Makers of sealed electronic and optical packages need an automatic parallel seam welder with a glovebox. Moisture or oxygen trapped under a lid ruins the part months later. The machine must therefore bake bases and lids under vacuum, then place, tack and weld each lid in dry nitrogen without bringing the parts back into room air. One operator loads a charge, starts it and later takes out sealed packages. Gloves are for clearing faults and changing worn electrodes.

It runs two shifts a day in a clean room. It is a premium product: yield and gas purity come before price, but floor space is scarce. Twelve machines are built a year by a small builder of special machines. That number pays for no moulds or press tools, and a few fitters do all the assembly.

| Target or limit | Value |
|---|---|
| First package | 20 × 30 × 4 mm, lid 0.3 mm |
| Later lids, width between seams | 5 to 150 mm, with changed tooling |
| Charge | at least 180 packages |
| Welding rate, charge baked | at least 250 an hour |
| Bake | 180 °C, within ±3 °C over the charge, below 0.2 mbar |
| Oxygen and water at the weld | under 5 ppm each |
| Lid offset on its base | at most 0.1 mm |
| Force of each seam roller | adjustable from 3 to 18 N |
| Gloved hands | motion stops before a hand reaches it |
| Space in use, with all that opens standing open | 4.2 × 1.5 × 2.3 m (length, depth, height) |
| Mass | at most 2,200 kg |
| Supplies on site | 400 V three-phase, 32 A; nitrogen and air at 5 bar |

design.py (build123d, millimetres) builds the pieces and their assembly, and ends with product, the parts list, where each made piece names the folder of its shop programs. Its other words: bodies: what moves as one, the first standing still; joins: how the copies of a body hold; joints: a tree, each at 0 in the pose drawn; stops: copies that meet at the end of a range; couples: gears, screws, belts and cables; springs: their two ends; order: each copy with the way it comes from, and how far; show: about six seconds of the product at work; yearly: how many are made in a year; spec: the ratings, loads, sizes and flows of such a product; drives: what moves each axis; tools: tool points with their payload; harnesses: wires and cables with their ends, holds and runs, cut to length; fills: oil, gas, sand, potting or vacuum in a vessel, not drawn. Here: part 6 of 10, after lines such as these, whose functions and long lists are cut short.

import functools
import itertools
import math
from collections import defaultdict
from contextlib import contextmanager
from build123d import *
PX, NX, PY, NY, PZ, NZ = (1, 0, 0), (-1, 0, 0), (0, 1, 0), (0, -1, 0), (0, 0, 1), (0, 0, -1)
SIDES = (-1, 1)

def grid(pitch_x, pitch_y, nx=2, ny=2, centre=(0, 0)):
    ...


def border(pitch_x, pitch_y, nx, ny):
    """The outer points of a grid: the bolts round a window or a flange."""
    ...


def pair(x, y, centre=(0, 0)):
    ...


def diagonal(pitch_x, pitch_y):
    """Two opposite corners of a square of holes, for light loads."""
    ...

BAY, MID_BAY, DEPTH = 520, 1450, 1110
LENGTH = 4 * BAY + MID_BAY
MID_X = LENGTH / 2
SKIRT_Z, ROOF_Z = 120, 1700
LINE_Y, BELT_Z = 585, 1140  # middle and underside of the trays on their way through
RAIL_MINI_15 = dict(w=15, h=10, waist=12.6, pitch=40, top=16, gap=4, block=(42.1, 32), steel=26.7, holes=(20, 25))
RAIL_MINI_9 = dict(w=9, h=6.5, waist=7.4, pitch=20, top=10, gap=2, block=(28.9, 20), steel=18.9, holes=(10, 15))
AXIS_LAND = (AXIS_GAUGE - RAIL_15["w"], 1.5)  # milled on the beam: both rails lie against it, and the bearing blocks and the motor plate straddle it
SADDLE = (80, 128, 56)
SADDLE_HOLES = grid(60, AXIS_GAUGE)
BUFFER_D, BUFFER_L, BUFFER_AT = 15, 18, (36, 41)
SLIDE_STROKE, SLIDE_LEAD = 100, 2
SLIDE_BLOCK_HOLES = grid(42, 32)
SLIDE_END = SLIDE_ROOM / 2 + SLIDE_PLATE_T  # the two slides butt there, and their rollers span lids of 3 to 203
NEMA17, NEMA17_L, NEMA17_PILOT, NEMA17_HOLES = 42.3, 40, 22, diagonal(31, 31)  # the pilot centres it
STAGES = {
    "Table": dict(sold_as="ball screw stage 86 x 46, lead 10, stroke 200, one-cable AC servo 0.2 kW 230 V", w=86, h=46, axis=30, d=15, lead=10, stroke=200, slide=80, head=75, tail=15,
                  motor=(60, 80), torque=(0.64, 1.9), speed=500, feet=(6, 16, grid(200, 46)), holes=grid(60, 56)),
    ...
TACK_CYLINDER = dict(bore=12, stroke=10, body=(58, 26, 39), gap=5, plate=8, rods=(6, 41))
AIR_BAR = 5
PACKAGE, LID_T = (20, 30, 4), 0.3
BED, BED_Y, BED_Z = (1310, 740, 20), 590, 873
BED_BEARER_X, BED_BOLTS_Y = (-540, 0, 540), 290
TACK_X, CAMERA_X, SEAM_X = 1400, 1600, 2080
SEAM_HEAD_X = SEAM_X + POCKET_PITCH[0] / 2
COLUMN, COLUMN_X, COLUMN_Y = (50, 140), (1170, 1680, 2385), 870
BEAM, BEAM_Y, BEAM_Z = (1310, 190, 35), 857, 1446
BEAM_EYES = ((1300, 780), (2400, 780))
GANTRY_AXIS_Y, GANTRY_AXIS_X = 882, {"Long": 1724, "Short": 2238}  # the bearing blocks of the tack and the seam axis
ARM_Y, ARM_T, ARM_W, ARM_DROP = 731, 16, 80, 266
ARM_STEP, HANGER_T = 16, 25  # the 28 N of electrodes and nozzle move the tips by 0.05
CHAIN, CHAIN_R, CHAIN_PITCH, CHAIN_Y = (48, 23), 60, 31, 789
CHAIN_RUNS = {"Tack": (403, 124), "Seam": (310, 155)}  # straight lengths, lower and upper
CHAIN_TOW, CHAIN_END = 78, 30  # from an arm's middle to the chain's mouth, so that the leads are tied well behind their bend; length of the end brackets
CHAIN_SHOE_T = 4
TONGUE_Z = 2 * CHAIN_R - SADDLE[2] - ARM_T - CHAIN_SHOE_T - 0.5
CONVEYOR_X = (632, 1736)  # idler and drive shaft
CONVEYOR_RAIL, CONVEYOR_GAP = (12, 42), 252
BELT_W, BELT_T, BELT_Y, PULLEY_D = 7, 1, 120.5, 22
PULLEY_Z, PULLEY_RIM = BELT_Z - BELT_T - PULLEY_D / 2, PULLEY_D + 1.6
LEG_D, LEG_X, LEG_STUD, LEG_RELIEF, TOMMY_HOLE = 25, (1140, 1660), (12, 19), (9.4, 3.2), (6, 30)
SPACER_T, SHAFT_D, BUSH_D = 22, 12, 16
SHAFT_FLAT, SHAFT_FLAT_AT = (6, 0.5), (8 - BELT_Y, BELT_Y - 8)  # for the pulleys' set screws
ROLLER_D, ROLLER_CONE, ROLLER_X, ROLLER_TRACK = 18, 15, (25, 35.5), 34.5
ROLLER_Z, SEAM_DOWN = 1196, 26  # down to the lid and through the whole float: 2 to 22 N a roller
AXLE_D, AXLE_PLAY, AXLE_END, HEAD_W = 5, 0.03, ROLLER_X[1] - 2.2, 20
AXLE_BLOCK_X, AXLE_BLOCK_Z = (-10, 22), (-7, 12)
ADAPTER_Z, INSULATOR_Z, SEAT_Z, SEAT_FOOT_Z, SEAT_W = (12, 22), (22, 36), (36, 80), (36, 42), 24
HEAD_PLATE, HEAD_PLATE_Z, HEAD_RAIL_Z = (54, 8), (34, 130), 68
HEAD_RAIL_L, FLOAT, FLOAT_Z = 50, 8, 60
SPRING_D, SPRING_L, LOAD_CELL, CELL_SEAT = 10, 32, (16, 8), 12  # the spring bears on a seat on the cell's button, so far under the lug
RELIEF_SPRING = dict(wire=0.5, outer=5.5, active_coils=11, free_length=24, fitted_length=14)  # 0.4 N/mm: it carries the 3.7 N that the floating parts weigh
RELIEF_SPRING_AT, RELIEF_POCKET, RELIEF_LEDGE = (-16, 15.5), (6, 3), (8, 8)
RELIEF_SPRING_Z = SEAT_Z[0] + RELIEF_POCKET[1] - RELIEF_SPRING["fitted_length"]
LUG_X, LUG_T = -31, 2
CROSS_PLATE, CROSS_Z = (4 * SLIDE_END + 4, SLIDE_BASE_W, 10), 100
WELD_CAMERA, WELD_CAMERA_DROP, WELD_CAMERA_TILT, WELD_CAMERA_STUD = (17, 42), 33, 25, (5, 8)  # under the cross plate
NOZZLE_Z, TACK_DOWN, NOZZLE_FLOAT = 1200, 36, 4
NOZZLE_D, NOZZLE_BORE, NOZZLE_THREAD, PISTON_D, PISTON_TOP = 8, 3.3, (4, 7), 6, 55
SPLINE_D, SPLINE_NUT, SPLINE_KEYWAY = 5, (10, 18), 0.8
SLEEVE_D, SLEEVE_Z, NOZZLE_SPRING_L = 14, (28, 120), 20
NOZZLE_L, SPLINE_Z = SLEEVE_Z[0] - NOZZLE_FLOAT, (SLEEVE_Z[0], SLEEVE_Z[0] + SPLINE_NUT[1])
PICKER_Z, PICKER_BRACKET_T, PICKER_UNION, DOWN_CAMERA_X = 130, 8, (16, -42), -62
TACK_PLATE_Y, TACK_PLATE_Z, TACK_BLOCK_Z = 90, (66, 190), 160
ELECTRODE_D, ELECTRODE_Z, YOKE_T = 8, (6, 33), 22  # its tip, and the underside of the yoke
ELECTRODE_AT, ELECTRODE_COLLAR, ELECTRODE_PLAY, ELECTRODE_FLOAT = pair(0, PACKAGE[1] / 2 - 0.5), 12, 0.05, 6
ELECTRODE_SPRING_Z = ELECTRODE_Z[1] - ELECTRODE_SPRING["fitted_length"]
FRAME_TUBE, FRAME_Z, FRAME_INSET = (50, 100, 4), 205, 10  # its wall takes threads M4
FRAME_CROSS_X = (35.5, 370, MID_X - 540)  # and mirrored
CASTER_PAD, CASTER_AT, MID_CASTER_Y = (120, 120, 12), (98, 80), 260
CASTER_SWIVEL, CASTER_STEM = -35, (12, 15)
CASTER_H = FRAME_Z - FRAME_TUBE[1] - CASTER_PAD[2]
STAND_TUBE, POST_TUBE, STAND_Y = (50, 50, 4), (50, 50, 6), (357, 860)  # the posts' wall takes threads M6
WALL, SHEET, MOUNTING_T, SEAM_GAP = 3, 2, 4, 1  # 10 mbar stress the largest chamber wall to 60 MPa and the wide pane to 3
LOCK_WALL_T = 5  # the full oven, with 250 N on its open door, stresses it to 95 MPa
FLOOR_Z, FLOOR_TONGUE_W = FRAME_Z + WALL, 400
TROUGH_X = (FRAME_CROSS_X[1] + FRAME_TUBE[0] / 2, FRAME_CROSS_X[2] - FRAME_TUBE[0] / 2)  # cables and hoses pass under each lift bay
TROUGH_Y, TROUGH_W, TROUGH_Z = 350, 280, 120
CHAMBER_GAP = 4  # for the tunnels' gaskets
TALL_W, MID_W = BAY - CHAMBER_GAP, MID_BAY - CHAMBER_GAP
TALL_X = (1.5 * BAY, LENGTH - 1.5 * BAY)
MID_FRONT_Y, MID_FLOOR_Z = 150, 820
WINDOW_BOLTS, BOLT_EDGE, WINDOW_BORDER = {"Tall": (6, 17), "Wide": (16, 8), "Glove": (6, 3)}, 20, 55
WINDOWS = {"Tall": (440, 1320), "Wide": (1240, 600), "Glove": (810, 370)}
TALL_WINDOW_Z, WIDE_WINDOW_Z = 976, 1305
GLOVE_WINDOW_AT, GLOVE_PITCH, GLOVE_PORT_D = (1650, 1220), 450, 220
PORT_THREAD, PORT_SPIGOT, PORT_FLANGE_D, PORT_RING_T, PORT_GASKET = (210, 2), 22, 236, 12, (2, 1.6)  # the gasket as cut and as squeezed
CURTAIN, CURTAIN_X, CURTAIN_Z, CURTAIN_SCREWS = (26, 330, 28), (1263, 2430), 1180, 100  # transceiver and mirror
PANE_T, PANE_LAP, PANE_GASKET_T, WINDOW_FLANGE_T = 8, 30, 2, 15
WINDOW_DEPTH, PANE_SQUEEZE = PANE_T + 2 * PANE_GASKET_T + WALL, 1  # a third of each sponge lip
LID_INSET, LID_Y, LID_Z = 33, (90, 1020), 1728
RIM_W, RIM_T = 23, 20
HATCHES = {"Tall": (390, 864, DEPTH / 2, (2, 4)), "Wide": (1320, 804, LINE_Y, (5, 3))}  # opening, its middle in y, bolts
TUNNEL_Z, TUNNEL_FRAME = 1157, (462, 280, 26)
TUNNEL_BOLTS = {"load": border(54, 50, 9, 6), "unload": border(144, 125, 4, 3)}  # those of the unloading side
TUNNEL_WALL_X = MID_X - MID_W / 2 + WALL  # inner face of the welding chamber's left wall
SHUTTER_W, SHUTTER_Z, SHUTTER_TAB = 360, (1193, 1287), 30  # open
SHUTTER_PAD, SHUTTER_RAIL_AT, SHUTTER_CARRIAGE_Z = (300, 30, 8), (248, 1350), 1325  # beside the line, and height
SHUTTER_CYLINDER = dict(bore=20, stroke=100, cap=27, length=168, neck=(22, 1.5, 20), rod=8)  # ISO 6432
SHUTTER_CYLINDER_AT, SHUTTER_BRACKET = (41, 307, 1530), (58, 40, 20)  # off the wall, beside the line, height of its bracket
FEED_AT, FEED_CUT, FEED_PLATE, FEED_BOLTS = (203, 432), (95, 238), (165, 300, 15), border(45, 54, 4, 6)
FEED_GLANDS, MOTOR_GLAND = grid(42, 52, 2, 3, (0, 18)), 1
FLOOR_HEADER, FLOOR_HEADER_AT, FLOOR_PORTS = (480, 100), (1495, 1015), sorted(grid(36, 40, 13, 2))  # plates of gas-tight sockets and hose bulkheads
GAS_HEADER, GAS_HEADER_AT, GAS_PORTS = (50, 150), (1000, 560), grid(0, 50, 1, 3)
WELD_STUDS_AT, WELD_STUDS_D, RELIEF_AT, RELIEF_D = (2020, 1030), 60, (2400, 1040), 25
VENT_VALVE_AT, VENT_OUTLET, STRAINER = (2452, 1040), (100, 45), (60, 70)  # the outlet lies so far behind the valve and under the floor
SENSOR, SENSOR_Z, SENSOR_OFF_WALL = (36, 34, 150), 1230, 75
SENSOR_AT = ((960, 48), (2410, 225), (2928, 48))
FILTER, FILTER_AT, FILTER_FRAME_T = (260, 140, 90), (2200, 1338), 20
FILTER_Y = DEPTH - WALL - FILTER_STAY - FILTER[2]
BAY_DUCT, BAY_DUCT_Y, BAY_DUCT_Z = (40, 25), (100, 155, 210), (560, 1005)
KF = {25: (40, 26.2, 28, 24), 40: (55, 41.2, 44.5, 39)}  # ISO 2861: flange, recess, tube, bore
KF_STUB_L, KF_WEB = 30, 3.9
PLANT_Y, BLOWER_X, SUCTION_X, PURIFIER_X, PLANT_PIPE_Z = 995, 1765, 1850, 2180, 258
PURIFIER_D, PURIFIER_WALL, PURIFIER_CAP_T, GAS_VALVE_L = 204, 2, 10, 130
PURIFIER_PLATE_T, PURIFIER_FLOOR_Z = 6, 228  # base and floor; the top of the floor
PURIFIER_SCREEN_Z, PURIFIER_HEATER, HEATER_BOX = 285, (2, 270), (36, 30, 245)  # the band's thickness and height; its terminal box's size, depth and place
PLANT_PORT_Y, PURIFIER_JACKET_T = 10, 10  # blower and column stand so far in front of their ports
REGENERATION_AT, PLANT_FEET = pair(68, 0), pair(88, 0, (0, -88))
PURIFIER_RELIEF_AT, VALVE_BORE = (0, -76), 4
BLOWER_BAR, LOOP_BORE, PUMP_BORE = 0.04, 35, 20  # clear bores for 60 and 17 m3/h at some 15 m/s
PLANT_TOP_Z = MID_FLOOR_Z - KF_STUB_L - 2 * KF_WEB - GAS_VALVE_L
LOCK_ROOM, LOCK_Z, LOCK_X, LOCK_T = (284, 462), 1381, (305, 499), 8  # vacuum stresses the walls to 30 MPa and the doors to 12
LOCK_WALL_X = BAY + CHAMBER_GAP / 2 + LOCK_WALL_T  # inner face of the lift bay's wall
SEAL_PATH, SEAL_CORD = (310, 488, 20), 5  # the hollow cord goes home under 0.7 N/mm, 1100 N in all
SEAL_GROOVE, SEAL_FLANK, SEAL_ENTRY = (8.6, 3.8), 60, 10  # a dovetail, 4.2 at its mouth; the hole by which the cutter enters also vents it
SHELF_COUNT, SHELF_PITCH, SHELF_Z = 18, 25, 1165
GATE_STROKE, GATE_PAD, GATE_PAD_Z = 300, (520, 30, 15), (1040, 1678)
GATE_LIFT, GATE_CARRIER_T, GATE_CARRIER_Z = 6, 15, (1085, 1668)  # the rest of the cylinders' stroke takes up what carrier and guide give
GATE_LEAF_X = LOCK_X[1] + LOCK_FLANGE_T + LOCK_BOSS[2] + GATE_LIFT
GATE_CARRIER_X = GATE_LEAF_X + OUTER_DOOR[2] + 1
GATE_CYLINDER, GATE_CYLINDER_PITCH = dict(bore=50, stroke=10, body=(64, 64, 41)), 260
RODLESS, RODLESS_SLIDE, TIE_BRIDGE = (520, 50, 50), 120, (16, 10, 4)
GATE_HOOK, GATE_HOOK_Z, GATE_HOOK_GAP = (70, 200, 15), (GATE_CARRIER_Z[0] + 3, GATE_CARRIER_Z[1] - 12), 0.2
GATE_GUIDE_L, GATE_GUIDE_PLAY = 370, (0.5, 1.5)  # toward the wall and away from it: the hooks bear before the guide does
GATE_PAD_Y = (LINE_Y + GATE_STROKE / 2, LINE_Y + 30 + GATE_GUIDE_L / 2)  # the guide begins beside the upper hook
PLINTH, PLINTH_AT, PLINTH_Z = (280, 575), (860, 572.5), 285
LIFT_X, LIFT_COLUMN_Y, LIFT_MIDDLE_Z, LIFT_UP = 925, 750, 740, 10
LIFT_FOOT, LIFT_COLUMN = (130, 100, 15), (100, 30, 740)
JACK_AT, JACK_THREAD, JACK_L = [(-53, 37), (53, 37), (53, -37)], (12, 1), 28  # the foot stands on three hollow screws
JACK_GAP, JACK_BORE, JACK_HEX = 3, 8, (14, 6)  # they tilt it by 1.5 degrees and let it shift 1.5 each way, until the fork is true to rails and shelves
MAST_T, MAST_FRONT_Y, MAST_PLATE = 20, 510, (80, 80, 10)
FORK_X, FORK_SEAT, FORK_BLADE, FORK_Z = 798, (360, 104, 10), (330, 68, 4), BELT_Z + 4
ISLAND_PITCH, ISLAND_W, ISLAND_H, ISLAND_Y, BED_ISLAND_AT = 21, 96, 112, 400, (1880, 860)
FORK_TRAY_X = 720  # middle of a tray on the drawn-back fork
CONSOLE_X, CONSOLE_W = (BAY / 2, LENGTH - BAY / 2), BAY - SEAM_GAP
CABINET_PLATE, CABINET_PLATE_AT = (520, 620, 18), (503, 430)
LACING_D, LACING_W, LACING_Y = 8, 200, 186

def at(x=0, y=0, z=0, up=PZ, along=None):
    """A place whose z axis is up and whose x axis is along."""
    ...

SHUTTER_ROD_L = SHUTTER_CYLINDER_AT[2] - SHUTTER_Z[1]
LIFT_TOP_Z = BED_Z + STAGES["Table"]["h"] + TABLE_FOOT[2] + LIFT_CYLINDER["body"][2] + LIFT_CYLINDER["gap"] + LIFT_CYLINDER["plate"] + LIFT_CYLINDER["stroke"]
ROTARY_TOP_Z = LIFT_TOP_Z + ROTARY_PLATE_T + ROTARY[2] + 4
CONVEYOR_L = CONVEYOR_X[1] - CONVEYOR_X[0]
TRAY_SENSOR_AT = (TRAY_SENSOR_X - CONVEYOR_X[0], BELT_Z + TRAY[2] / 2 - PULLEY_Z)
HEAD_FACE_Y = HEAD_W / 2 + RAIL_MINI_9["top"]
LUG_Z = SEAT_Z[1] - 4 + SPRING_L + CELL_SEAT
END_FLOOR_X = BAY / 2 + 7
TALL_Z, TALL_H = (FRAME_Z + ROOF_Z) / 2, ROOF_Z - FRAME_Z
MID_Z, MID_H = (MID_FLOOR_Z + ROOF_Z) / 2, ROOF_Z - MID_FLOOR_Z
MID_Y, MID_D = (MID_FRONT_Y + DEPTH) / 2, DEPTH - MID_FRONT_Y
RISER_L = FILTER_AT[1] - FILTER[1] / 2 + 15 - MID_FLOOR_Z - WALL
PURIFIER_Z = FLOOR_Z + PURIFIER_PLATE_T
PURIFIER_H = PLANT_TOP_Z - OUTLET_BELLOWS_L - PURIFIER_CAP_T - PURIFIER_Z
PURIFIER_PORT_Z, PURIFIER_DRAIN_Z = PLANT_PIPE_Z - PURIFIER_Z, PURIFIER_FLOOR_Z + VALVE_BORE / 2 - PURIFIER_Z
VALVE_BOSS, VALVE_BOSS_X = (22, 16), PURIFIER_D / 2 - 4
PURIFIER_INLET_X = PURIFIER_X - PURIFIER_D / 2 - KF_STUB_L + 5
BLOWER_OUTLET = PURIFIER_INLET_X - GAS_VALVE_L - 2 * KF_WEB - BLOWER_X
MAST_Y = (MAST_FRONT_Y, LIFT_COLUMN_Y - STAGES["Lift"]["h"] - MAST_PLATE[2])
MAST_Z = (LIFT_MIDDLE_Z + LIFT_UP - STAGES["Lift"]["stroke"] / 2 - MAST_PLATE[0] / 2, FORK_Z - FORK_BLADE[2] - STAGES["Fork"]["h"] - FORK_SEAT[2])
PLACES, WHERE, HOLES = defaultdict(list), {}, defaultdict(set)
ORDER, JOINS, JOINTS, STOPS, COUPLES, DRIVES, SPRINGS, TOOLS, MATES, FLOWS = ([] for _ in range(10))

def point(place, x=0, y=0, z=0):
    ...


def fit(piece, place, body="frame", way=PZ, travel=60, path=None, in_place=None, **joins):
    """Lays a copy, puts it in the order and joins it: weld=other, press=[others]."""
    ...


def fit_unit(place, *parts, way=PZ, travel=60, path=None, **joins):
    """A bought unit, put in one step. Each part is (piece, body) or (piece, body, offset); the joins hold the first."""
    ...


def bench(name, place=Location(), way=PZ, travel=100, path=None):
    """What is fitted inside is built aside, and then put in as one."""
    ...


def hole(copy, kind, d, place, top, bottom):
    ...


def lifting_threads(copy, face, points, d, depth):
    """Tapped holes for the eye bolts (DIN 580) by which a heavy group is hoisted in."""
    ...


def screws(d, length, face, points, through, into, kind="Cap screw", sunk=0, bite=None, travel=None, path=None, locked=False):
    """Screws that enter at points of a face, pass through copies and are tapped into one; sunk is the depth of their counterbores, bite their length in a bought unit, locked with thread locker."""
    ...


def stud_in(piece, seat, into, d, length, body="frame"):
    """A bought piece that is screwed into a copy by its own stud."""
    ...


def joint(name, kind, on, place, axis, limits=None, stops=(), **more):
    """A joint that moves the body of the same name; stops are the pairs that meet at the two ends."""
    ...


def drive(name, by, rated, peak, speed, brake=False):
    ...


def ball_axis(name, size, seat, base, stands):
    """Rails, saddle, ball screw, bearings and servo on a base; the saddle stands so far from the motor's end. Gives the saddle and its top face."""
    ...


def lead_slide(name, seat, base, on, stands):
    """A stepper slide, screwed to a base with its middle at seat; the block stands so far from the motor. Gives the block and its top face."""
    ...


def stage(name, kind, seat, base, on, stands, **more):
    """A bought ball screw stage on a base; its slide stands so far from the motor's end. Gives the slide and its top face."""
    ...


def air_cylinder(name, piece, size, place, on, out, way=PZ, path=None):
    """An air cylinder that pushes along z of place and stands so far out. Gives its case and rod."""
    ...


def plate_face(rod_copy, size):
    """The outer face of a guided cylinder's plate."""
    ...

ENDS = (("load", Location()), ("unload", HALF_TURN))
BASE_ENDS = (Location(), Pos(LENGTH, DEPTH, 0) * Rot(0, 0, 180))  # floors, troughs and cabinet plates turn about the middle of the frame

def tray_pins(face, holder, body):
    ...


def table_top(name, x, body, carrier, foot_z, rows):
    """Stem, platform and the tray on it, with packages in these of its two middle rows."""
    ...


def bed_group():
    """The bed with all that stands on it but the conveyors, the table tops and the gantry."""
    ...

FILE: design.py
def conveyor(end, side_of, legs):
    """Two edge belts from a lift bay to the middle; it is passed in through the lock's opening and the tunnel."""
    name, (t, h) = f"{end} belt", CONVEYOR_RAIL
    origin = side_of * at(CONVEYOR_X[0], LINE_Y, PULLEY_Z)
    line = origin * at(CONVEYOR_L, 0, 0, PY, PZ)
    rails, idlers, pulleys = {}, {}, {}
    with bench(f"{end} conveyor", origin, path=[(0, 0, 28), (-1300, 0, 0)]):
        shaft = fit("Conveyor shaft", line, name)
        for side, piece in ((1, "Motor conveyor rail"), (-1, "Plain conveyor rail")):
            if side < 0:
                for s in (1, -1):
                    hub = origin * at(CONVEYOR_L, s * BELT_Y, 0, (0, s, 0), PZ)
                    pulleys[s] = fit("Conveyor pulley", hub, name, (0, 0, -s), 280)
                    screws(3, 4, hub * at(SHAFT_D / 2 - SHAFT_FLAT[1] + 4, 0, -8, PX), [(0, 0)], [], pulleys[s], "Set screw", locked=True)
            with bench(f"{end} {piece.lower()}", origin, NY, 300):
                rails[side] = fit(piece, origin * Pos(0, side * CONVEYOR_GAP / 2, 0))
                fit("Conveyor bush", origin * at(CONVEYOR_L, side * CONVEYOR_GAP / 2, 0, (0, side, 0)), travel=15, press=rails[side])
                idler, face = f"{end} idler {side + 2}", origin * at(0, side * (BELT_Y + BELT_W / 2), 0, (0, -side, 0))
                _, idlers[side] = fit_unit(face, ("Idler inner", "frame"), ("Idler outer", idler), travel=15)
                fit("Idler stud", face, travel=22, glue=rails[side])  # thread locker
                joint(idler, "hinge", "frame", face, PZ)
        for side in SIDES:
            belt = fit("Conveyor belt", origin * Pos(CONVEYOR_L / 2, side * BELT_Y, 0), in_place="wound")
            COUPLES.append({"follows": f"{end} idler {side + 2}", "drive": name, "between": [idlers[side], pulleys[side]], "belt": belt})
    for side in SIDES:
        for x, leg in zip(LEG_X, legs[end, side]):
            screws(5, 50, origin * Pos(x - CONVEYOR_X[0], side * (CONVEYOR_GAP + t) / 2, h / 2), [(0, 0)], rails[side], leg)
    fit("Tray sensor", origin * at(TRAY_SENSOR_AT[0], -CONVEYOR_GAP / 2, TRAY_SENSOR_AT[1], NY), travel=20)
    flange = origin * at(CONVEYOR_L, CONVEYOR_GAP / 2 + t + SPACER_T, 0, NY)
    spacer = fit("Motor spacer", flange, way=NZ, travel=25)
    motor = fit_unit(flange, ("Conveyor motor case", "frame"), ("Conveyor motor shaft", name), way=NZ, travel=25)
    screws(3, 35, flange * Pos(0, 0, SPACER_T + t), NEMA17_HOLES, [rails[1], spacer], motor[0], sunk=3, bite=4)
    screws(3, 4, flange * at(0, SHAFT_D / 2, SPACER_T / 2, PY), [(0, 0)], [], shaft, "Set screw", locked=True)
    joint(name, "hinge", "frame", line, PZ)
    drive(name, motor, 0.3, 0.42, 1000)


def seam_head(name, slider, top, side):
    """A sprung roller electrode on a width slide; side is the way to the other head."""
    x, _, z = point(top)
    origin, body, floating = at(x, LINE_Y, z - CROSS_Z), f"{name} width", f"{name} float"
    inward = origin * at(along=(side, 0, 0))
    line, guide = inward * at(up=PX), origin * at(0, HEAD_FACE_Y, 0, NY, PZ)
    with bench(f"{name} head", origin, NY):
        back = fit("Head plate", origin, body)
        rail, carriage = fit_unit(guide * Pos(HEAD_RAIL_Z, 0, 0), ("Head rail", body), ("Head carriage", floating, Pos(FLOAT_Z - HEAD_RAIL_Z, 0, 0)))
        screws(3, 8, origin * at(0, HEAD_FACE_Y + HEAD_PLATE[1], HEAD_RAIL_Z, PY, PZ), pair(RAIL_MINI_9["pitch"], 0), back, rail, sunk=3.5, bite=3.5)
        cell = fit("Load cell", origin * Pos(0, 0, LUG_Z), body, NZ, 10)
        with bench(f"{name} electrode", origin, NY):
            adapter = fit("Adapter block", inward, floating)
            screws(6, 10, inward * Pos(LUG_X, 0, ADAPTER_Z[1] + LUG_T), [(0, 0)], [], adapter)  # takes the weld lead's lug
            holder = fit("Axle block", inward, floating, NZ)
            screws(3, 20, inward * at(6, 0, AXLE_BLOCK_Z[0], NZ), pair(10, 6), holder, adapter, sunk=4)
            with bench(f"{name} roller", line):
                roller = fit("Roller electrode", line, f"{name} roller")
                fit("Contact bush", line, f"{name} roller", NZ, press=roller)
                fit("Roller axle", line, floating, NZ)
                fit("Roller pin", line, floating)
            screws(4, 4, inward * at(sum(AXLE_BLOCK_X) / 2, 0, (AXLE_PLAY - AXLE_D) / 2 - 4, NZ), [(0, 0)], [], holder, "Set screw")
            insulator = fit("Head insulator", inward, floating)
            screws(4, 12, inward * Pos(0, 0, INSULATOR_Z[1]), pair(6, 0), insulator, adapter, sunk=8)
            seat = fit("Head seat", origin, floating)
            screws(4, 14, origin * Pos(0, 0, SEAT_Z[0] + 6), pair(16, 0), seat, insulator)
        screws(3, 16, origin * at(0, -HEAD_W / 2, FLOAT_Z, NY, PZ), diagonal(*RAIL_MINI_9["holes"]), seat, carriage, sunk=6.6, bite=2.6)
        spring = fit("Head spring", origin * Pos(0, 0, SEAT_Z[1] - 4), floating, NY, 30)
        relief = fit("Relief spring", origin * Pos(*RELIEF_SPRING_AT, RELIEF_SPRING_Z), body, NX, 30)
    screws(4, 16, top * Pos(0, 0, HEAD_PLATE[1]), SLIDE_BLOCK_HOLES, back, slider)
    joint(floating, "slide", body, origin, PZ, (0, FLOAT), [(carriage, back)] * 2)
    joint(f"{name} roller", "hinge", floating, line * Pos(0, 0, ROLLER_X[0]), PZ)
    SPRINGS.append({"copy": spring, "from": [floating, point(WHERE[spring])], "to": [body, point(WHERE[cell], z=-CELL_SEAT)]})
    SPRINGS.append({"copy": relief, "from": [body, point(WHERE[relief])], "to": [floating, point(WHERE[relief], z=RELIEF_SPRING["fitted_length"])]})


def tack_head(slider, top):
    """Lid picker, tack electrodes and the camera that looks down."""
    origin, body = at(CAMERA_X, LINE_Y, NOZZLE_Z), "tack z"
    behind, down = origin * at(0, TACK_PLATE_Y + 10, 0, PY, PZ), origin * at(0, 0, PICKER_Z, NZ)
    size = TACK_CYLINDER
    with bench("tack head", origin, NY):
        back = fit("Tack plate", origin, body)
        cylinder_z = ELECTRODE_Z[1] + YOKE_T + size["plate"] + size["gap"] + size["body"][2]
        case, ram = air_cylinder("tack electrodes", "Tack cylinder", size, origin * at(0, TACK_PLATE_Y - size["body"][1] / 2, cylinder_z, NZ), body, 0, PY)
        screws(4, 12, behind, pair(0, 12, (cylinder_z - 8, 0)), back, case, sunk=4.5, bite=6.5)
        with bench("tack yoke", origin, NZ):
            yoke = fit("Electrode yoke", origin * Pos(0, 0, ELECTRODE_Z[1]), "tack electrodes")
            for name, (_, y) in zip(("front electrode", "rear electrode"), ELECTRODE_AT):
                line = origin * Pos(0, y, 0)
                with bench(name + " unit", line, NZ):
                    electrode = fit("Tack electrode", line, name)
                    spring = fit("Electrode spring", line * Pos(0, 0, ELECTRODE_SPRING_Z), name)
                head = screws(5, 10, line * Pos(0, 0, ELECTRODE_Z[1] + YOKE_T), [(0, 0)], [], electrode, "Button screw")  # also takes the weld lead's lug
                joint(name, "slide", "tack electrodes", line, PZ, (0, ELECTRODE_FLOAT), [(head[0], yoke), (electrode, yoke)])
                SPRINGS.append({"copy": spring, "from": [name, point(WHERE[spring])], "to": ["tack electrodes", point(line, z=ELECTRODE_Z[1])]})
        screws(4, 16, plate_face(ram, size) * Pos(0, 0, YOKE_T), pair(11, 0), yoke, ram, sunk=YOKE_T - 10, bite=6)
        with bench("picker", origin, travel=130):
            bracket = fit("Picker bracket", origin * Pos(0, 0, PICKER_Z), body)
            motor = fit_unit(down, ("Picker motor case", body), ("Picker motor shaft", "picker turn"), way=NZ)
            screws(2.5, 10, down * Pos(0, 0, PICKER_BRACKET_T), grid(23, 23), bracket, motor[0], sunk=1, bite=3)
            sleeve = fit("Picker sleeve", origin, "picker turn", NZ)
            screws(3, 4, origin * at(0, -6.495, SLEEVE_Z[1] - 5, NY), [(0, 0)], [], sleeve, "Set screw", locked=True)
            spring = fit("Nozzle spring", origin * Pos(0, 0, PISTON_TOP), "nozzle", NZ)
            nut, shaft = fit_unit(origin, ("Spline nut", "picker turn"), ("Spline shaft", "nozzle"), way=NZ)
            screws(3, 3, origin * at(0, SPLINE_KEYWAY - SPLINE_NUT[0] / 2 - 2.995, sum(SPLINE_Z) / 2, NY), [(0, 0)], [], sleeve, "Set screw", locked=True)  # bears in the nut's keyway
            nozzle = fit("Nozzle", origin, "nozzle", NZ)
        screws(4, 16, behind, pair(0, 11, (PICKER_Z - PICKER_BRACKET_T / 2, 0)), back, bracket, sunk=4.5)
        eye = origin * Pos(DOWN_CAMERA_X, 0, TACK_BLOCK_Z)
        with bench("down camera", origin, NX):
            arm = fit("Camera arm", eye, body)
            camera = fit("Camera", eye * at(up=NZ, along=PY), body, NY)
            screws(3, 12, eye * at(24.5, 0, 0, PX), pair(0, 10), arm, camera, sunk=2, bite=4)
        screws(4, 16, behind, pair(11, 0, (TACK_BLOCK_Z, DOWN_CAMERA_X + 19.5)), back, arm, sunk=4.5)
    screws(4, 16, top * Pos(0, 0, 10), SLIDE_BLOCK_HOLES, back, slider, bite=6)
    joint("picker turn", "hinge", body, down, NZ, (-180, 180))
    drive("picker turn", motor, 0.04, 0.06, 720)
    joint("nozzle", "slide", "picker turn", origin, PZ, (0, NOZZLE_FLOAT), [(shaft, nut), (nozzle, nut)])
    SPRINGS.append({"copy": spring, "from": ["nozzle", point(WHERE[spring])], "to": ["picker turn", point(WHERE[spring], z=NOZZLE_SPRING_L)]})
    TOOLS.append({"on": nozzle, "at": point(origin), "payload_kg": 0.05})


def gantry_arm(name, size, x, beam, block_z, down):
    """An X axis on the beam, with the arm and the Z slide that hang in front of it."""
    body, motor_end = f"{name} x", GANTRY_AXIS_X[size]
    saddle, _ = ball_axis(body, size, at(motor_end, GANTRY_AXIS_Y, BEAM_Z, along=NX), beam, motor_end - BUFFER_L - SADDLE[0] / 2 - x)
    face = at(x, GANTRY_AXIS_Y, BEAM_Z + SADDLE[2] + ARM_T)
    cap = fit("Arm top", face * Pos(0, 0, -ARM_T), body)
    screws(6, 20, face, SADDLE_HOLES, cap, saddle, sunk=ARM_T - 10)
    hanger = fit("Arm plate", at(x, ARM_Y + HANGER_T / 2, BEAM_Z + SADDLE[2] - ARM_DROP), body, NY)
    stroke = STAGES["Head"]["stroke"]
    slide = stage(f"{name} z", "Head", at(x, ARM_Y, block_z + stroke / 2 - down, NY, NZ), hanger, body, stroke - down)
    shelf = fit("Lead shelf", face * Pos(0, ARM_Y - GANTRY_AXIS_Y), body, travel=110)
    screws(8, 50, WHERE[shelf] * Pos(0, HANGER_T / 2, SHEET), pair(28, 0), [shelf, cap], hanger)
    return slide


def gantry(columns):
    with bench("gantry", travel=600):
        beam = fit("Gantry beam", at(MID_X, BEAM_Y, BEAM_Z - BEAM[2]))
        lifting_threads(beam, at(0, 0, BEAM_Z), BEAM_EYES, 12, 24)
        tack_head(*gantry_arm("tack", "Long", CAMERA_X, beam, NOZZLE_Z + TACK_BLOCK_Z, TACK_DOWN))
        x = SEAM_HEAD_X
        slider, top = gantry_arm("seam", "Short", x, beam, ROLLER_Z + CROSS_Z, SEAM_DOWN)
        face = at(x, point(top)[1] - CROSS_PLATE[2], ROLLER_Z + CROSS_Z, NY)
        with bench("cross plate unit", face, travel=60):
            cross = fit("Cross plate", face * Pos(0, 0, -CROSS_PLATE[2]), "seam z")
            stud_in("Weld camera", face * at(0, -CROSS_PLATE[1] / 2, -CROSS_PLATE[2] / 2, NY), cross, *WELD_CAMERA_STUD, "seam z")
        screws(4, 12, top * Pos(0, 0, CROSS_PLATE[2]), SLIDE_BLOCK_HOLES, cross, slider, sunk=4.5, bite=6.5)
        stands = SLIDE_END + SLIDE_STROKE / 2 - ROLLER_TRACK - PACKAGE[0] / 2
        for name, side in (("left", 1), ("right", -1)):
            seam_head(name, *lead_slide(f"{name} width", face * at(-side * SLIDE_END, along=(side, 0, 0)), cross, "seam z", stands), side)
    for x, column in zip(COLUMN_X, columns):
        screws(10, 40, at(x, COLUMN_Y, BEAM_Z + AXIS_LAND[1]), [(0, -48), (0, 58 if x > SEAM_X else 35)], beam, column, sunk=11 + AXIS_LAND[1], travel=330)
    for name, x, shelf in (("Tack", CAMERA_X, "Lead shelf-1"), ("Seam", SEAM_HEAD_X, "Lead shelf-2")):
        shoe = fit("Chain shoe", WHERE[shelf] * Pos(CHAIN_TOW + CHAIN_END / 2, CHAIN_Y - ARM_Y, TONGUE_Z), f"{name.lower()} x")
        screws(4, 6, WHERE[shoe] * at(0, 0, -SHEET, NZ), pair(8, 0), shelf, shoe, "Button screw", bite=CHAIN_SHOE_T, travel=60)
        lower, upper = CHAIN_RUNS[name]
        bend = at(x + CHAIN_TOW + upper, CHAIN_Y, BEAM_Z)
        chain = fit(f"{name} chain", bend, in_place="threaded")  # rolled out onto the beam
        screws(4, 10, bend * Pos(CHAIN_END / 2 - lower, 0, 2.5), pair(8, 0), chain, beam, "Button screw")


def welding_station(bearers):
    with bench("bed", travel=950):
        bed, legs, columns, tack_lifter, turntable = bed_group()
    for x, bearer in zip(BED_BEARER_X, bearers):
        screws(8, 25, at(MID_X + x, BED_Y, BED_Z), pair(0, BED_BOLTS_Y), bed, bearer, sunk=9, path=[(0, 0, 36), (0, 70, 0)])
    for end, side_of in ENDS:
        conveyor(end, side_of, legs)
    table_top("Tack", TACK_X, "tack table", tack_lifter, LIFT_TOP_Z, SIDES[1:])
    table_top("Seam", SEAM_X, "seam turn", turntable, ROTARY_TOP_Z, SIDES)
    gantry(columns)


def base_frame():
    """The welded frame with its floors, the stand of the welding chamber, and the places of the casters."""
    z, edge = FRAME_Z - FRAME_TUBE[1] / 2, FRAME_INSET + FRAME_TUBE[0] / 2
    front = fit("Frame rail", at(MID_X, edge, z, PX))
    crosses = {x: fit("Frame cross tube", at(x, DEPTH / 2, z, PY), way=PY, travel=120, weld=front) for c in FRAME_CROSS_X for x in (c, LENGTH - c)}
    rails = [front, fit("Frame rail", at(MID_X, DEPTH - edge, z, PX), way=PX, weld=list(crosses.values()))]
    casters = []
    for cross, (x, y) in ((FRAME_CROSS_X[0], CASTER_AT), (FRAME_CROSS_X[2], (FRAME_CROSS_X[2], MID_CASTER_Y))):
        for px, py in grid(LENGTH - 2 * x, DEPTH - 2 * y, centre=(MID_X, DEPTH / 2)):
            fit("Caster pad", at(px, py, CASTER_H), way=NZ, weld=crosses[cross if px < MID_X else LENGTH - cross])
            casters.append(at(px, py, 0, along=PX if px < MID_X else NX) * Rot(0, 0, CASTER_SWIVEL))
    for y in (MID_CASTER_Y, DEPTH - MID_CASTER_Y):  # the stems' ends stand in the tube
        hole(crosses[FRAME_CROSS_X[2]], "clear", CASTER_STEM[0] + 4, at(FRAME_CROSS_X[2], y, FRAME_Z - FRAME_TUBE[1]), FRAME_TUBE[2], 0)
    for turn in BASE_ENDS:
        fit("Cable trough", turn * at(sum(TROUGH_X) / 2, TROUGH_Y, TROUGH_Z, NZ), way=NZ, travel=120, weld=[crosses[point(turn, x)[0]] for x in FRAME_CROSS_X[1:]])
    floors = [fit("End floor", turn * at(END_FLOOR_X, DEPTH / 2, FRAME_Z), weld=rails) for turn in BASE_ENDS]
    for x, turn, under in zip(CONSOLE_X, BASE_ENDS, floors):
        fit("Lacing bar", at(x, LACING_Y, FLOOR_Z), weld=under)
        fit("Cabinet plate", turn * at(*CABINET_PLATE_AT, FLOOR_Z + CABINET_PLATE[1] / 2, NX), weld=under)
    floor = fit("Middle floor", at(MID_X, DEPTH / 2, FRAME_Z), weld=rails)
    for x in TALL_X:
        fit("Kick plate", at(x, 0, (SKIRT_Z + FRAME_Z - SEAM_GAP) / 2, NY), weld=front)
    rail_z = MID_FLOOR_Z - 1.5 * STAND_TUBE[1]
    posts = [[fit("Stand post", at(MID_X + x, y, (FLOOR_Z + rail_z - STAND_TUBE[1] / 2) / 2), weld=floor) for x in BED_BEARER_X[::2]] for y in STAND_Y]
    tops = [fit("Stand rail", at(MID_X, y, rail_z, PX), way=PY, weld=row) for y, row in zip(STAND_Y, posts)]
    bearers = [fit("Stand cross tube", at(MID_X + x, MID_Y, rail_z + STAND_TUBE[1], PY), way=PY, weld=tops) for x in BED_BEARER_X]
    rear = fit("Stand rail", at(MID_X, DEPTH - edge, rail_z, PX), way=PX, weld=bearers)
    return dict(rails=rails, crosses=crosses, end_floors=floors, floor=floor, posts=posts[0], bearers=bearers, rear=rear, casters=casters)


def kf_ring_on(size, face):
    """The centring ring on a flange's face; gives the place of the flange that meets it."""
    fit(f"KF{size} ring", face * Pos(0, 0, KF_WEB / 2), travel=100)
    return face * Pos(0, 0, KF_WEB)


def flow(start, end, size, bar=BLOWER_BAR, **setting):
    """A passage for nitrogen, from just under one mouth to just under the other."""
    FLOWS.append({"of": "nitrogen", "bar": bar, "in": point(start, z=-6), "out": point(end, z=-6), "bore": size, **setting})


def kf_clamp_on(size, face, one, other, turn=0, beyond=()):
    """Closes the two jaws over a pair of flanges; beyond is the rest of their way out."""
    for piece, side in ((f"KF{size} clamp jaw", -1), (f"KF{size} clamp", 1)):
        fit(piece, face * Pos(0, 0, KF_WEB / 2) * Rot(0, 0, turn), path=[(0, side * 35, 0), *beyond], clamp=[one, other])


def gas_plant(floor):
    """The blower, and the purifier column between the two valves that isolate it. Gives what the chamber's two ports meet."""
    y = PLANT_Y - PLANT_PORT_Y
    foot, inlet, head = at(PURIFIER_X, y, FLOOR_Z), at(PURIFIER_INLET_X, y, PLANT_PIPE_Z, NX), at(PURIFIER_X, PLANT_Y, PLANT_TOP_Z)
    beyond = inlet * Pos(0, 0, KF_WEB + GAS_VALVE_L)
    blower = fit("Blower", at(BLOWER_X, y, FLOOR_Z), way=PY, travel=300)
    ORDER[-1]["turn"] = {"at": [BLOWER_X + BLOWER_OUTLET, y, PLANT_PIPE_Z - KF[40][0] / 2], "axis": list(PY), "angle": 45}  # it passes tilted under the stand's rear rail
    screws(6, 10, WHERE[blower] * at(0, 0, -WALL, NZ, NX), PLANT_FEET, floor, blower, bite=7, locked=True)
    before = fit("Gas valve", kf_ring_on(40, beyond * at(z=KF_WEB, up=NZ)))
    kf_clamp_on(40, beyond, before, blower, 90)
    kf_ring_on(40, WHERE[before] * Pos(0, 0, GAS_VALVE_L))
    with bench("purifier", path=[(3, 0, 0), (0, 300, 0)]):
        shell = fit("Purifier shell", at(PURIFIER_X, y, PURIFIER_Z))
        fit("Purifier screen", at(PURIFIER_X, y, PURIFIER_SCREEN_Z), way=NZ, travel=130, weld=shell)
        side = fit("KF40 stub", inlet, weld=shell)
        boss = fit("Valve boss", WHERE[shell] * at(VALVE_BOSS_X, 0, PURIFIER_DRAIN_Z, PX), weld=shell)
        fit("Purifier floor", at(PURIFIER_X, y, PURIFIER_FLOOR_Z - PURIFIER_PLATE_T), way=NZ, weld=[shell, boss])
        base = fit("Purifier base", foot, way=NZ, weld=shell)
        cap = fit("Purifier cap", WHERE[shell] * Pos(0, 0, PURIFIER_H), weld=shell)
        top = WHERE[cap] * Pos(0, 0, PURIFIER_CAP_T)
        outlet = fit("Outlet bellows", top * Pos(0, PLANT_PORT_Y), weld=cap)
        band = fit("Purifier heater", at(PURIFIER_X, y, PURIFIER_SCREEN_Z), travel=380, clamp=shell)
        # Forming gas goes in at the top and leaves with the water at the floor; through the third valve the exit lock's pump then dries the bed.
        for seat in (top * Pos(*REGENERATION_AT[1]), WHERE[boss] * at(z=VALVE_BOSS[1], along=NY), top * Pos(*REGENERATION_AT[0])):
            fit("Regeneration valve", seat)
        fit("Purifier relief valve", top * Pos(*PURIFIER_RELIEF_AT))
        fit("Purifier jacket", at(PURIFIER_X, y, PURIFIER_SCREEN_Z), in_place="wound", tie=band)
    screws(6, 10, foot * at(0, 0, -WALL, NZ, NX), PLANT_FEET, floor, base, path=[(0, 0, 20), (100, 0, 0)])
    kf_clamp_on(40, inlet, side, before, 90)
    flow(inlet, head, LOOP_BORE)
    behind = fit("Gas valve", kf_ring_on(40, head))
    kf_clamp_on(40, head, outlet, behind)
    for x in (SUCTION_X, PURIFIER_X):
        kf_ring_on(40, at(x, PLANT_Y, MID_FLOOR_Z - KF_STUB_L - KF_WEB))
    return blower, behind


WINDOW_FACES = {"Wide": at(MID_X, MID_FRONT_Y, WIDE_WINDOW_Z, NY), "Glove": at(GLOVE_WINDOW_AT[0], DEPTH, GLOVE_WINDOW_AT[1], PY)}


def weld_flange(kind, face, onto):
    return fit(f"{kind} window flange", face * Pos(0, 0, -WALL - WINDOW_FLANGE_T), way=NZ, weld=onto)


def sensor_bracket(k, onto):
    x, y = SENSOR_AT[k]
    return fit("Sensor bracket", at(x + (SENSOR_OFF_WALL - 15) / 2, y + SENSOR[1] / 2, SENSOR_Z, PY), way=PX, weld=onto)


def welding_chamber():
    made_of = {}
    with bench("welding chamber"):
        floor = made_of["floor"] = fit("Middle chamber floor", at(MID_X, MID_Y, MID_FLOOR_Z))
        made_of["bearers"] = [fit("Bed bearer", at(MID_X + x, BED_Y, MID_FLOOR_Z + WALL), weld=floor) for x in BED_BEARER_X]
        ports = made_of["ports"] = [fit("KF40 stub", at(x, PLANT_Y, MID_FLOOR_Z - KF_STUB_L, NZ), weld=floor) for x in (SUCTION_X, PURIFIER_X)]
        for piece, middle in (("Floor header", FLOOR_HEADER_AT), ("Weld feedthrough", WELD_STUDS_AT), ("Relief valve", RELIEF_AT)):
            fit(piece, at(*middle, MID_FLOOR_Z, NZ), weld=floor)
        vent = fit("Vent valve", at(*VENT_VALVE_AT, MID_FLOOR_Z, NZ), weld=floor)
        fit("Suction strainer", at(SUCTION_X, PLANT_Y, MID_FLOOR_Z + WALL), weld=floor)
        riser = fit("Riser pipe", at(PURIFIER_X, PLANT_Y, MID_FLOOR_Z + WALL), weld=floor)
        sides = []
        for (end, side_of), x in zip(ENDS, (MID_X - MID_W / 2, MID_X + MID_W / 2 - WALL)):
            sides.append(fit("Middle side wall", at(x, MID_Y, MID_Z, PX), way=PY, weld=floor))
            made_of[end] = fit(f"{end.title()} tunnel frame", side_of * at(MID_X - MID_W / 2, LINE_Y, TUNNEL_Z, PX), weld=sides[-1])
            fit("Tunnel plate", WHERE[made_of[end]] * Pos(0, 0, TUNNEL_FRAME[2]), weld=made_of[end])
            wall = side_of * Pos(TUNNEL_WALL_X, LINE_Y)
            made_of[end, "shutter"] = fit("Shutter pad", wall * at(0, *SHUTTER_RAIL_AT, PX, PZ), weld=sides[-1]), fit("Shutter bracket", wall * Pos(*SHUTTER_CYLINDER_AT), way=PX, weld=sides[-1])
        made_of["sensor"] = sensor_bracket(1, sides[1])
        for kind, piece, y, way in (("Wide", "Middle front wall", MID_FRONT_Y + WALL, PZ), ("Glove", "Middle rear wall", DEPTH, NZ)):
            sheet = fit(piece, at(MID_X, y, MID_Z, NY), way=way, weld=[floor, *sides])
            made_of[kind] = (WINDOW_FACES[kind], sheet, weld_flange(kind, WINDOW_FACES[kind], sheet))
        rear = made_of["Glove"][1]
        made_of["filter"] = fit("Filter housing", at(FILTER_AT[0], FILTER_Y, FILTER_AT[1], NY), way=PY, weld=riser)
        fit("Filter back", WHERE[made_of["filter"]] * Pos(0, 2 * WALL, -FILTER[2]), way=PY, travel=160, weld=[made_of["filter"], rear])
        made_of["mirror"] = fit("Mirror pad", at(CURTAIN_X[1], DEPTH - WALL, CURTAIN_Z, NY), weld=rear)
        made_of["roof"] = fit("Middle roof", at(MID_X, MID_Y, ROOF_Z - WALL), weld=[*sides, made_of["Wide"][1], made_of["Glove"][1]])
        made_of["rim"] = fit("Wide hatch rim", at(MID_X, HATCHES["Wide"][2], ROOF_Z), weld=made_of["roof"])
        fascia(made_of["Wide"][1])
    MATES.extend([port, "KF40 flange", point(WHERE[port]), NZ] for port in ports)
    MATES.append([vent, "KF25 flange", point(WHERE[vent], 0, -VENT_OUTLET[0], VENT_OUTLET[1]), PY])
    flow(WHERE[ports[1]], WHERE[riser] * Pos(0, 0, RISER_L), LOOP_BORE)
    return made_of

def tall_chamber(k, frame, middle):
    """A lift bay: welded aside, brought up square to the gasket that is stuck on the welding chamber, and bolted on."""
    (end, side_of), x, made_of = ENDS[k], TALL_X[k], {}
    tunnel = side_of * at(2 * BAY - CHAMBER_GAP / 2, LINE_Y, TUNNEL_Z, PX)
    gasket = fit("Tunnel gasket", tunnel, way=NZ, glue=middle[end])  # its back is self-adhesive
    with bench(f"{end} chamber", side_of, NX):
        floor = made_of["floor"] = fit("Tall floor", at(x, DEPTH / 2, FRAME_Z))
        made_of["bars"] = [fit("Foot bar", at(x, point(WHERE[rail])[1], FLOOR_Z), weld=floor) for rail in frame["rails"]]
        made_of["plinth"] = fit("Lift plinth", side_of * at(*PLINTH_AT, PLINTH_Z), weld=floor)
        pieces = ("Lock wall", "Load tunnel wall") if end == "load" else ("Unload tunnel wall", "Lock wall")
        sides = [fit(piece, at(wall_x, DEPTH / 2, TALL_Z, PX), way=PY, weld=floor) for piece, wall_x in zip(pieces, (x - TALL_W / 2, x + TALL_W / 2 - (WALL, LOCK_WALL_T)[k]))]
        made_of["lock wall"], made_of["tunnel wall"] = sides[k], sides[1 - k]
        made_of["pads"] = [fit("Gate pad", side_of * at(LOCK_WALL_X, y, z, PX), weld=sides[k]) for y, z in zip(GATE_PAD_Y, GATE_PAD_Z)]
        for z in GATE_HOOK_Z:
            fit("Gate hook", side_of * at(LOCK_WALL_X, LINE_Y, z), way=PX, weld=sides[k])
        front, rear = (fit(piece, at(x, y, TALL_Z, NY), way=way, weld=[floor, *sides]) for piece, y, way in (("Tall front wall", WALL, PZ), ("Tall rear wall", DEPTH, NZ)))
        face = at(x, 0, TALL_WINDOW_Z, NY)
        made_of["Tall"] = (face, front, weld_flange("Tall", face, front))
        made_of["sensor"] = sensor_bracket(2 * k, sides[1])
        if end == "unload":
            fit("Duct ledge", at(LENGTH - LOCK_WALL_X - 18, BAY_DUCT_Y[1], BAY_DUCT_Z[0], along=PY), way=PY, weld=sides[1])
        made_of["roof"] = fit("Tall roof", at(x, DEPTH / 2, ROOF_Z - WALL), weld=[*sides, front, rear])
        made_of["rim"] = fit("Tall hatch rim", at(x, DEPTH / 2, ROOF_Z), weld=made_of["roof"])
    screws(6, 18, tunnel * at(0, 0, -WALL, NZ), TUNNEL_BOLTS[end], [made_of["tunnel wall"], gasket], middle[end], "Dome bolt", travel=80)
    for piece, (y, z) in (("Gas header", GAS_HEADER_AT), ("Socket header", FEED_AT))[:k + 1]:
        fit(piece, tunnel * Pos(y - LINE_Y, z - TUNNEL_Z), weld=made_of["tunnel wall"])
    return made_of


def enclosure(frame, plant):
    """The three chambers are bolted together on trestles, and lowered as one between the cabinets on a spreader that takes all three hatch rims."""
    with bench("enclosure", travel=1600):
        middle = welding_chamber()
        bays = [tall_chamber(k, frame, middle) for k in range(2)]
    for x, tube, bearer in list(zip(BED_BEARER_X, frame["bearers"], middle["bearers"]))[::2]:
        screws(8, 20, at(MID_X + x, BED_Y, MID_FLOOR_Z - STAND_TUBE[1], NZ), pair(0, 170), [tube, middle["floor"]], bearer, sunk=STAND_TUBE[1] - STAND_TUBE[2], path=[(0, 0, 130), (60, 0, 0)])
    for x, bay in zip(TALL_X, bays):
        for rail, bar in zip(frame["rails"], bay["bars"]):
            screws(8, 20, at(x, point(WHERE[rail])[1], FRAME_Z - FRAME_TUBE[1], NZ), pair(90, 0), [rail, bay["floor"]], bar, sunk=FRAME_TUBE[1] - FRAME_TUBE[2])
    for port, under in zip(middle["ports"], plant):
        kf_clamp_on(40, WHERE[port], port, under)
    return middle, bays


def feedthrough_plate(onto):
    face = at(2 * BAY - CHAMBER_GAP / 2, *FEED_AT, PX)
    gasket = fit("Feedthrough gasket", face)
    cover = fit("Feedthrough plate", face * Pos(0, 0, 3))
    screws(6, 14, face * at(0, 0, -WALL, NZ), FEED_BOLTS, [onto, gasket], cover, "Dome bolt", travel=80)
    for k, (x, y) in enumerate(FEED_GLANDS):
        fit("Motor feedthrough" if k == MOTOR_GLAND else "Feedthrough", face * at(x, y, 3, NZ), travel=120)


def shutter(end, side_of, pad, bracket):
    """Closes the tunnel's slot between two trays: it runs on an upright rail, and a round cylinder beside this lifts it."""
    name, size, track = f"{end} shutter", RAIL_MINI_15, WHERE[pad] * Pos(0, 0, SHUTTER_PAD[2])
    rail = fit("Shutter rail", track)
    screws(3, 12, track * Pos(0, 0, size["h"]), grid(3 * size["pitch"], 0, 3, 1), rail, pad, sunk=4.5, travel=80)
    carriage = fit("Mini carriage", track * Pos(SHUTTER_CARRIAGE_Z - SHUTTER_RAIL_AT[1], 0, 0), name, path=[(220, 0, 0), (0, 0, 80)])
    _, ram = air_cylinder(name, "Shutter cylinder", SHUTTER_CYLINDER, WHERE[bracket] * at(up=NZ), "frame", 0, path=[(0, 0, 25), (80, 0, 0)])
    leaf = fit("Shutter", side_of * at(TUNNEL_WALL_X + SHUTTER_PAD[2] + size["top"], LINE_Y, sum(SHUTTER_Z) / 2, NX), name, NZ, 80)
    screws(3, 6, WHERE[carriage] * Pos(0, 0, size["top"] + SHEET), diagonal(*size["holes"]), leaf, carriage, bite=4, travel=80)
    screws(4, 10, WHERE[ram] * Pos(0, 0, SHUTTER_ROD_L + SHEET), [(0, 0)], leaf, ram, bite=8, path=[(0, 0, 14), (80, 0, 0)])


def fit_glove_port(inside, t=PANE_T, path=None):
    """Through a pane or a wall so thick; path is the way of its ring."""
    fit("Port gasket", inside * Pos(0, 0, t))
    port = fit("Glove port", inside * Pos(0, 0, t + PORT_GASKET[1]))
    fit("Port ring", inside * at(up=NZ), path=path)
    return port


def light_curtain(*seats):
    """Its beams cross just inside all three glove ports."""
    for piece, x, seat in zip(("Light curtain", "Curtain mirror"), CURTAIN_X, seats):
        bar = fit(piece, at(x, DEPTH - WALL - WINDOW_FLANGE_T, CURTAIN_Z, NY, NX), path=[(0, 0, 200), (60, 0, 0), (0, -700, 0)])
        screws(4, 35, WHERE[bar] * Pos(0, 0, CURTAIN[2]), pair(0, CURTAIN_SCREWS), bar, seat, path=[(0, 0, 200), (60, 0, 0)])


def stop_button(name, face, panel):
    parts = fit_unit(face, ("Stop guard", "frame"), ("Stop mushroom", name), clamp=panel)
    joint(name, "slide", "frame", face, NZ, (0, 5), [parts[::-1]] * 2, holds_by=parts)


def glaze(kind, face, sheet, flange):
    with bench(f"pane at {point(face)[0]:.0f}", face, travel=170):
        pane = fit(f"{kind} window pane", face * Pos(0, 0, PANE_GASKET_T))
        fit(f"{kind} window gasket", face, in_place="opened")  # stretched over the pane's edge
        ports = [fit_glove_port(WHERE[pane] * Pos(x, 0)) for x, _ in pair(GLOVE_PITCH / 2, 0) if kind == "Glove"]
    clamp = fit(f"{kind} window frame", face * Pos(0, 0, WINDOW_DEPTH))
    pitches = [(side - 2 * BOLT_EDGE) / (n - 1) for side, n in zip(WINDOWS[kind], WINDOW_BOLTS[kind])]
    screws(6, 25, WHERE[clamp], border(*pitches, *WINDOW_BOLTS[kind]), [clamp, sheet], flange, "Dome bolt")
    for port in ports:
        fit("Glove", WHERE[port], travel=160, clamp=port)


def close_hatch(kind, x, rim):
    w, d, y, (nx, ny) = HATCHES[kind]
    lifting_threads(rim, at(x, y, ROOF_Z + RIM_T), grid(w + RIM_W, d - 100), 10, RIM_T)
    gasket = fit(f"{kind} hatch gasket", at(x, y, ROOF_Z + RIM_T))
    lid = fit(f"{kind} roof lid", at(x, sum(LID_Y) / 2, LID_Z))
    screws(6, 20, at(x, y, LID_Z), border((w + RIM_W) / (nx - 1), (d + RIM_W) / (ny - 1), nx, ny), [lid, gasket], rim, "Button screw")
    return lid


def shelf_level(k):
    """The lift's travel at which a tray passes just over a shelf."""
    return SHELF_Z + k * SHELF_PITCH + 3 - FORK_Z


def lift(end, side_of, plinth):
    """The column with its stage, and the mast that carries the fork up between the belts."""
    name = f"{end} lift"
    base = side_of * at(LIFT_X, LIFT_COLUMN_Y + LIFT_COLUMN[1] / 2, PLINTH_Z + JACK_GAP)
    with bench(name + " column", side_of, path=[(0, 0, 20), (-60, 0, 0), (0, 0, 1500)]):
        foot = fit("Lift foot", base)
        for centre in JACK_AT:
            fit("Levelling jack", base * Pos(*centre, -JACK_GAP), travel=30)
        column = fit("Lift column", base * Pos(0, 0, LIFT_FOOT[2]))
        screws(8, 25, base * at(up=NZ), pair(30, 0), foot, column, sunk=9)
        slide, top = stage(name, "Lift", side_of * at(LIFT_X, LIFT_COLUMN_Y, LIFT_MIDDLE_Z, NY, PZ), column, "frame", LIFT_UP)
        with bench(f"{end} mast", top):
            back = fit("Mast plate", top, name)
            mast = fit("Mast", side_of * at(LIFT_X, sum(MAST_Y) / 2, MAST_Z[0]), name, NY)
            screws(6, 20, top * at(up=NZ), pair(28, 0), back, mast, sunk=6.5)
        screws(6, 20, top * Pos(0, 0, MAST_PLATE[2]), STAGES["Lift"]["holes"], back, slide, bite=10)
    screws(5, 35, base * Pos(0, 0, JACK_L - JACK_GAP), JACK_AT, [], plinth, "Flange bolt", path=[(0, 0, 1100), (-100, 0, 0)])
    island = fit("Valve island", side_of * at(LIFT_X, ISLAND_Y, PLINTH_Z))
    screws(4, 12, WHERE[island] * Pos(0, 0, 8), pair(0, 52), island, plinth)
    seat, through_lock = side_of * at(FORK_X, LINE_Y, MAST_Z[1] + FORK_SEAT[2], along=NX), [(0, 0, 100), (-900, 0, 0)]
    fork = f"{end} fork"
    with bench(fork + " unit", side_of, path=through_lock):
        shelf = fit("Fork seat", seat * Pos(0, 0, -FORK_SEAT[2]), name)
        slide, top = stage(fork, "Fork", seat, shelf, name, 0, after={name: shelf_level(0)})
        blade = fit("Fork blade", side_of * at(FORK_TRAY_X, LINE_Y, FORK_Z), fork)
        screws(4, 10, top * Pos(0, 0, FORK_BLADE[2]), STAGES["Fork"]["holes"], blade, slide, "Button screw", bite=6)
        tray_pins(WHERE[blade], blade, fork)
    screws(6, 20, side_of * at(LIFT_X, LINE_Y, MAST_Z[1] + FORK_SEAT[2]), pair(0, 42), shelf, mast)
    TOOLS.append({"on": blade, "at": point(WHERE[blade]), "payload_kg": 2})
    return blade


GATE_BOLTS = pair(RODLESS[0] / 2 - 25, 0)


def gate_slide(end, side_of, pad):
    seat = side_of * at(LOCK_WALL_X + GATE_PAD[2], GATE_PAD_Y[0], GATE_PAD_Z[0], PX)
    parts = fit_unit(seat, ("Gate slide case", "frame"), ("Gate slide carriage", f"{end} gate", Pos(GATE_STROKE / 2, 0, 0)), path=[(0, 0, 60), (-20, 0, 0), (0, 800, 0)])
    screws(6, 55, seat * Pos(0, 0, RODLESS[2]), GATE_BOLTS, parts[0], pad, sunk=3, travel=110)
    return parts


def fit_with_seal(piece, place, body, way):
    """A door or a gate leaf, with the cord in its groove."""
    with bench(body + " with seal", place, way, 60):
        leaf = fit(piece, place, body)
        fit("Door seal", place * Pos(0, 0, SEAL_GROOVE[1] - SEAL_CORD / 2), body, NZ, snap=leaf)
    return leaf


def gate(end, side_of, case, carriage, pad, seat):
    name, leaf_body = f"{end} gate", f"{end} gate leaf"
    face = side_of * at(GATE_CARRIER_X + GATE_CARRIER_T, LINE_Y + GATE_STROKE, LOCK_Z, PX)
    top = side_of * at(LOCK_WALL_X + GATE_PAD[2], GATE_PAD_Y[1], GATE_PAD_Z[1], PX)
    with bench(name + " unit", side_of, path=[(48, 0, 0), (0, 0, 25), (12, 0, 0), (0, -70, 0), (0, 0, 700)]):
        carrier = fit("Gate carrier", face * Pos(0, 0, -GATE_CARRIER_T), name)
        for _, z in pair(0, GATE_CYLINDER_PITCH / 2):
            back = face * Pos(0, z, GATE_CYLINDER["body"][2])
            cylinder = fit_unit(back * at(up=NZ), ("Gate cylinder case", name), ("Gate cylinder rod", leaf_body), way=NZ)
            screws(6, 40, back, pair(25, 25), cylinder[0], carrier, sunk=8)
        leaf = fit_with_seal("Gate leaf", side_of * at(GATE_LEAF_X, LINE_Y + GATE_STROKE, LOCK_Z, PX), leaf_body, NZ)
        guide = fit("Gate guide", top, way=PY)
    screws(6, 20, face, pair(40, 0, (0, GATE_CARRIER_Z[0] + 15 - LOCK_Z)), carrier, carriage, sunk=6.5, bite=11.5, travel=80)
    screws(6, 55, top * Pos(0, 0, 50), pair(GATE_GUIDE_L / 2 - 35, 0), guide, pad, sunk=3)
    joint(name, "slide", "frame", WHERE[carriage], NX, (0, GATE_STROKE), [(carriage, case)] * 2)
    drive(name, (case, carriage), 245, 245, 200)
    joint(leaf_body, "slide", name, face, NZ, (0, GATE_LIFT), [cylinder[::-1], (leaf, seat)], after={name: GATE_STROKE})
    push = round(2 * AIR_BAR / 10 * math.pi * GATE_CYLINDER["bore"] ** 2 / 4)
    drive(leaf_body, cylinder, push, push, 50)
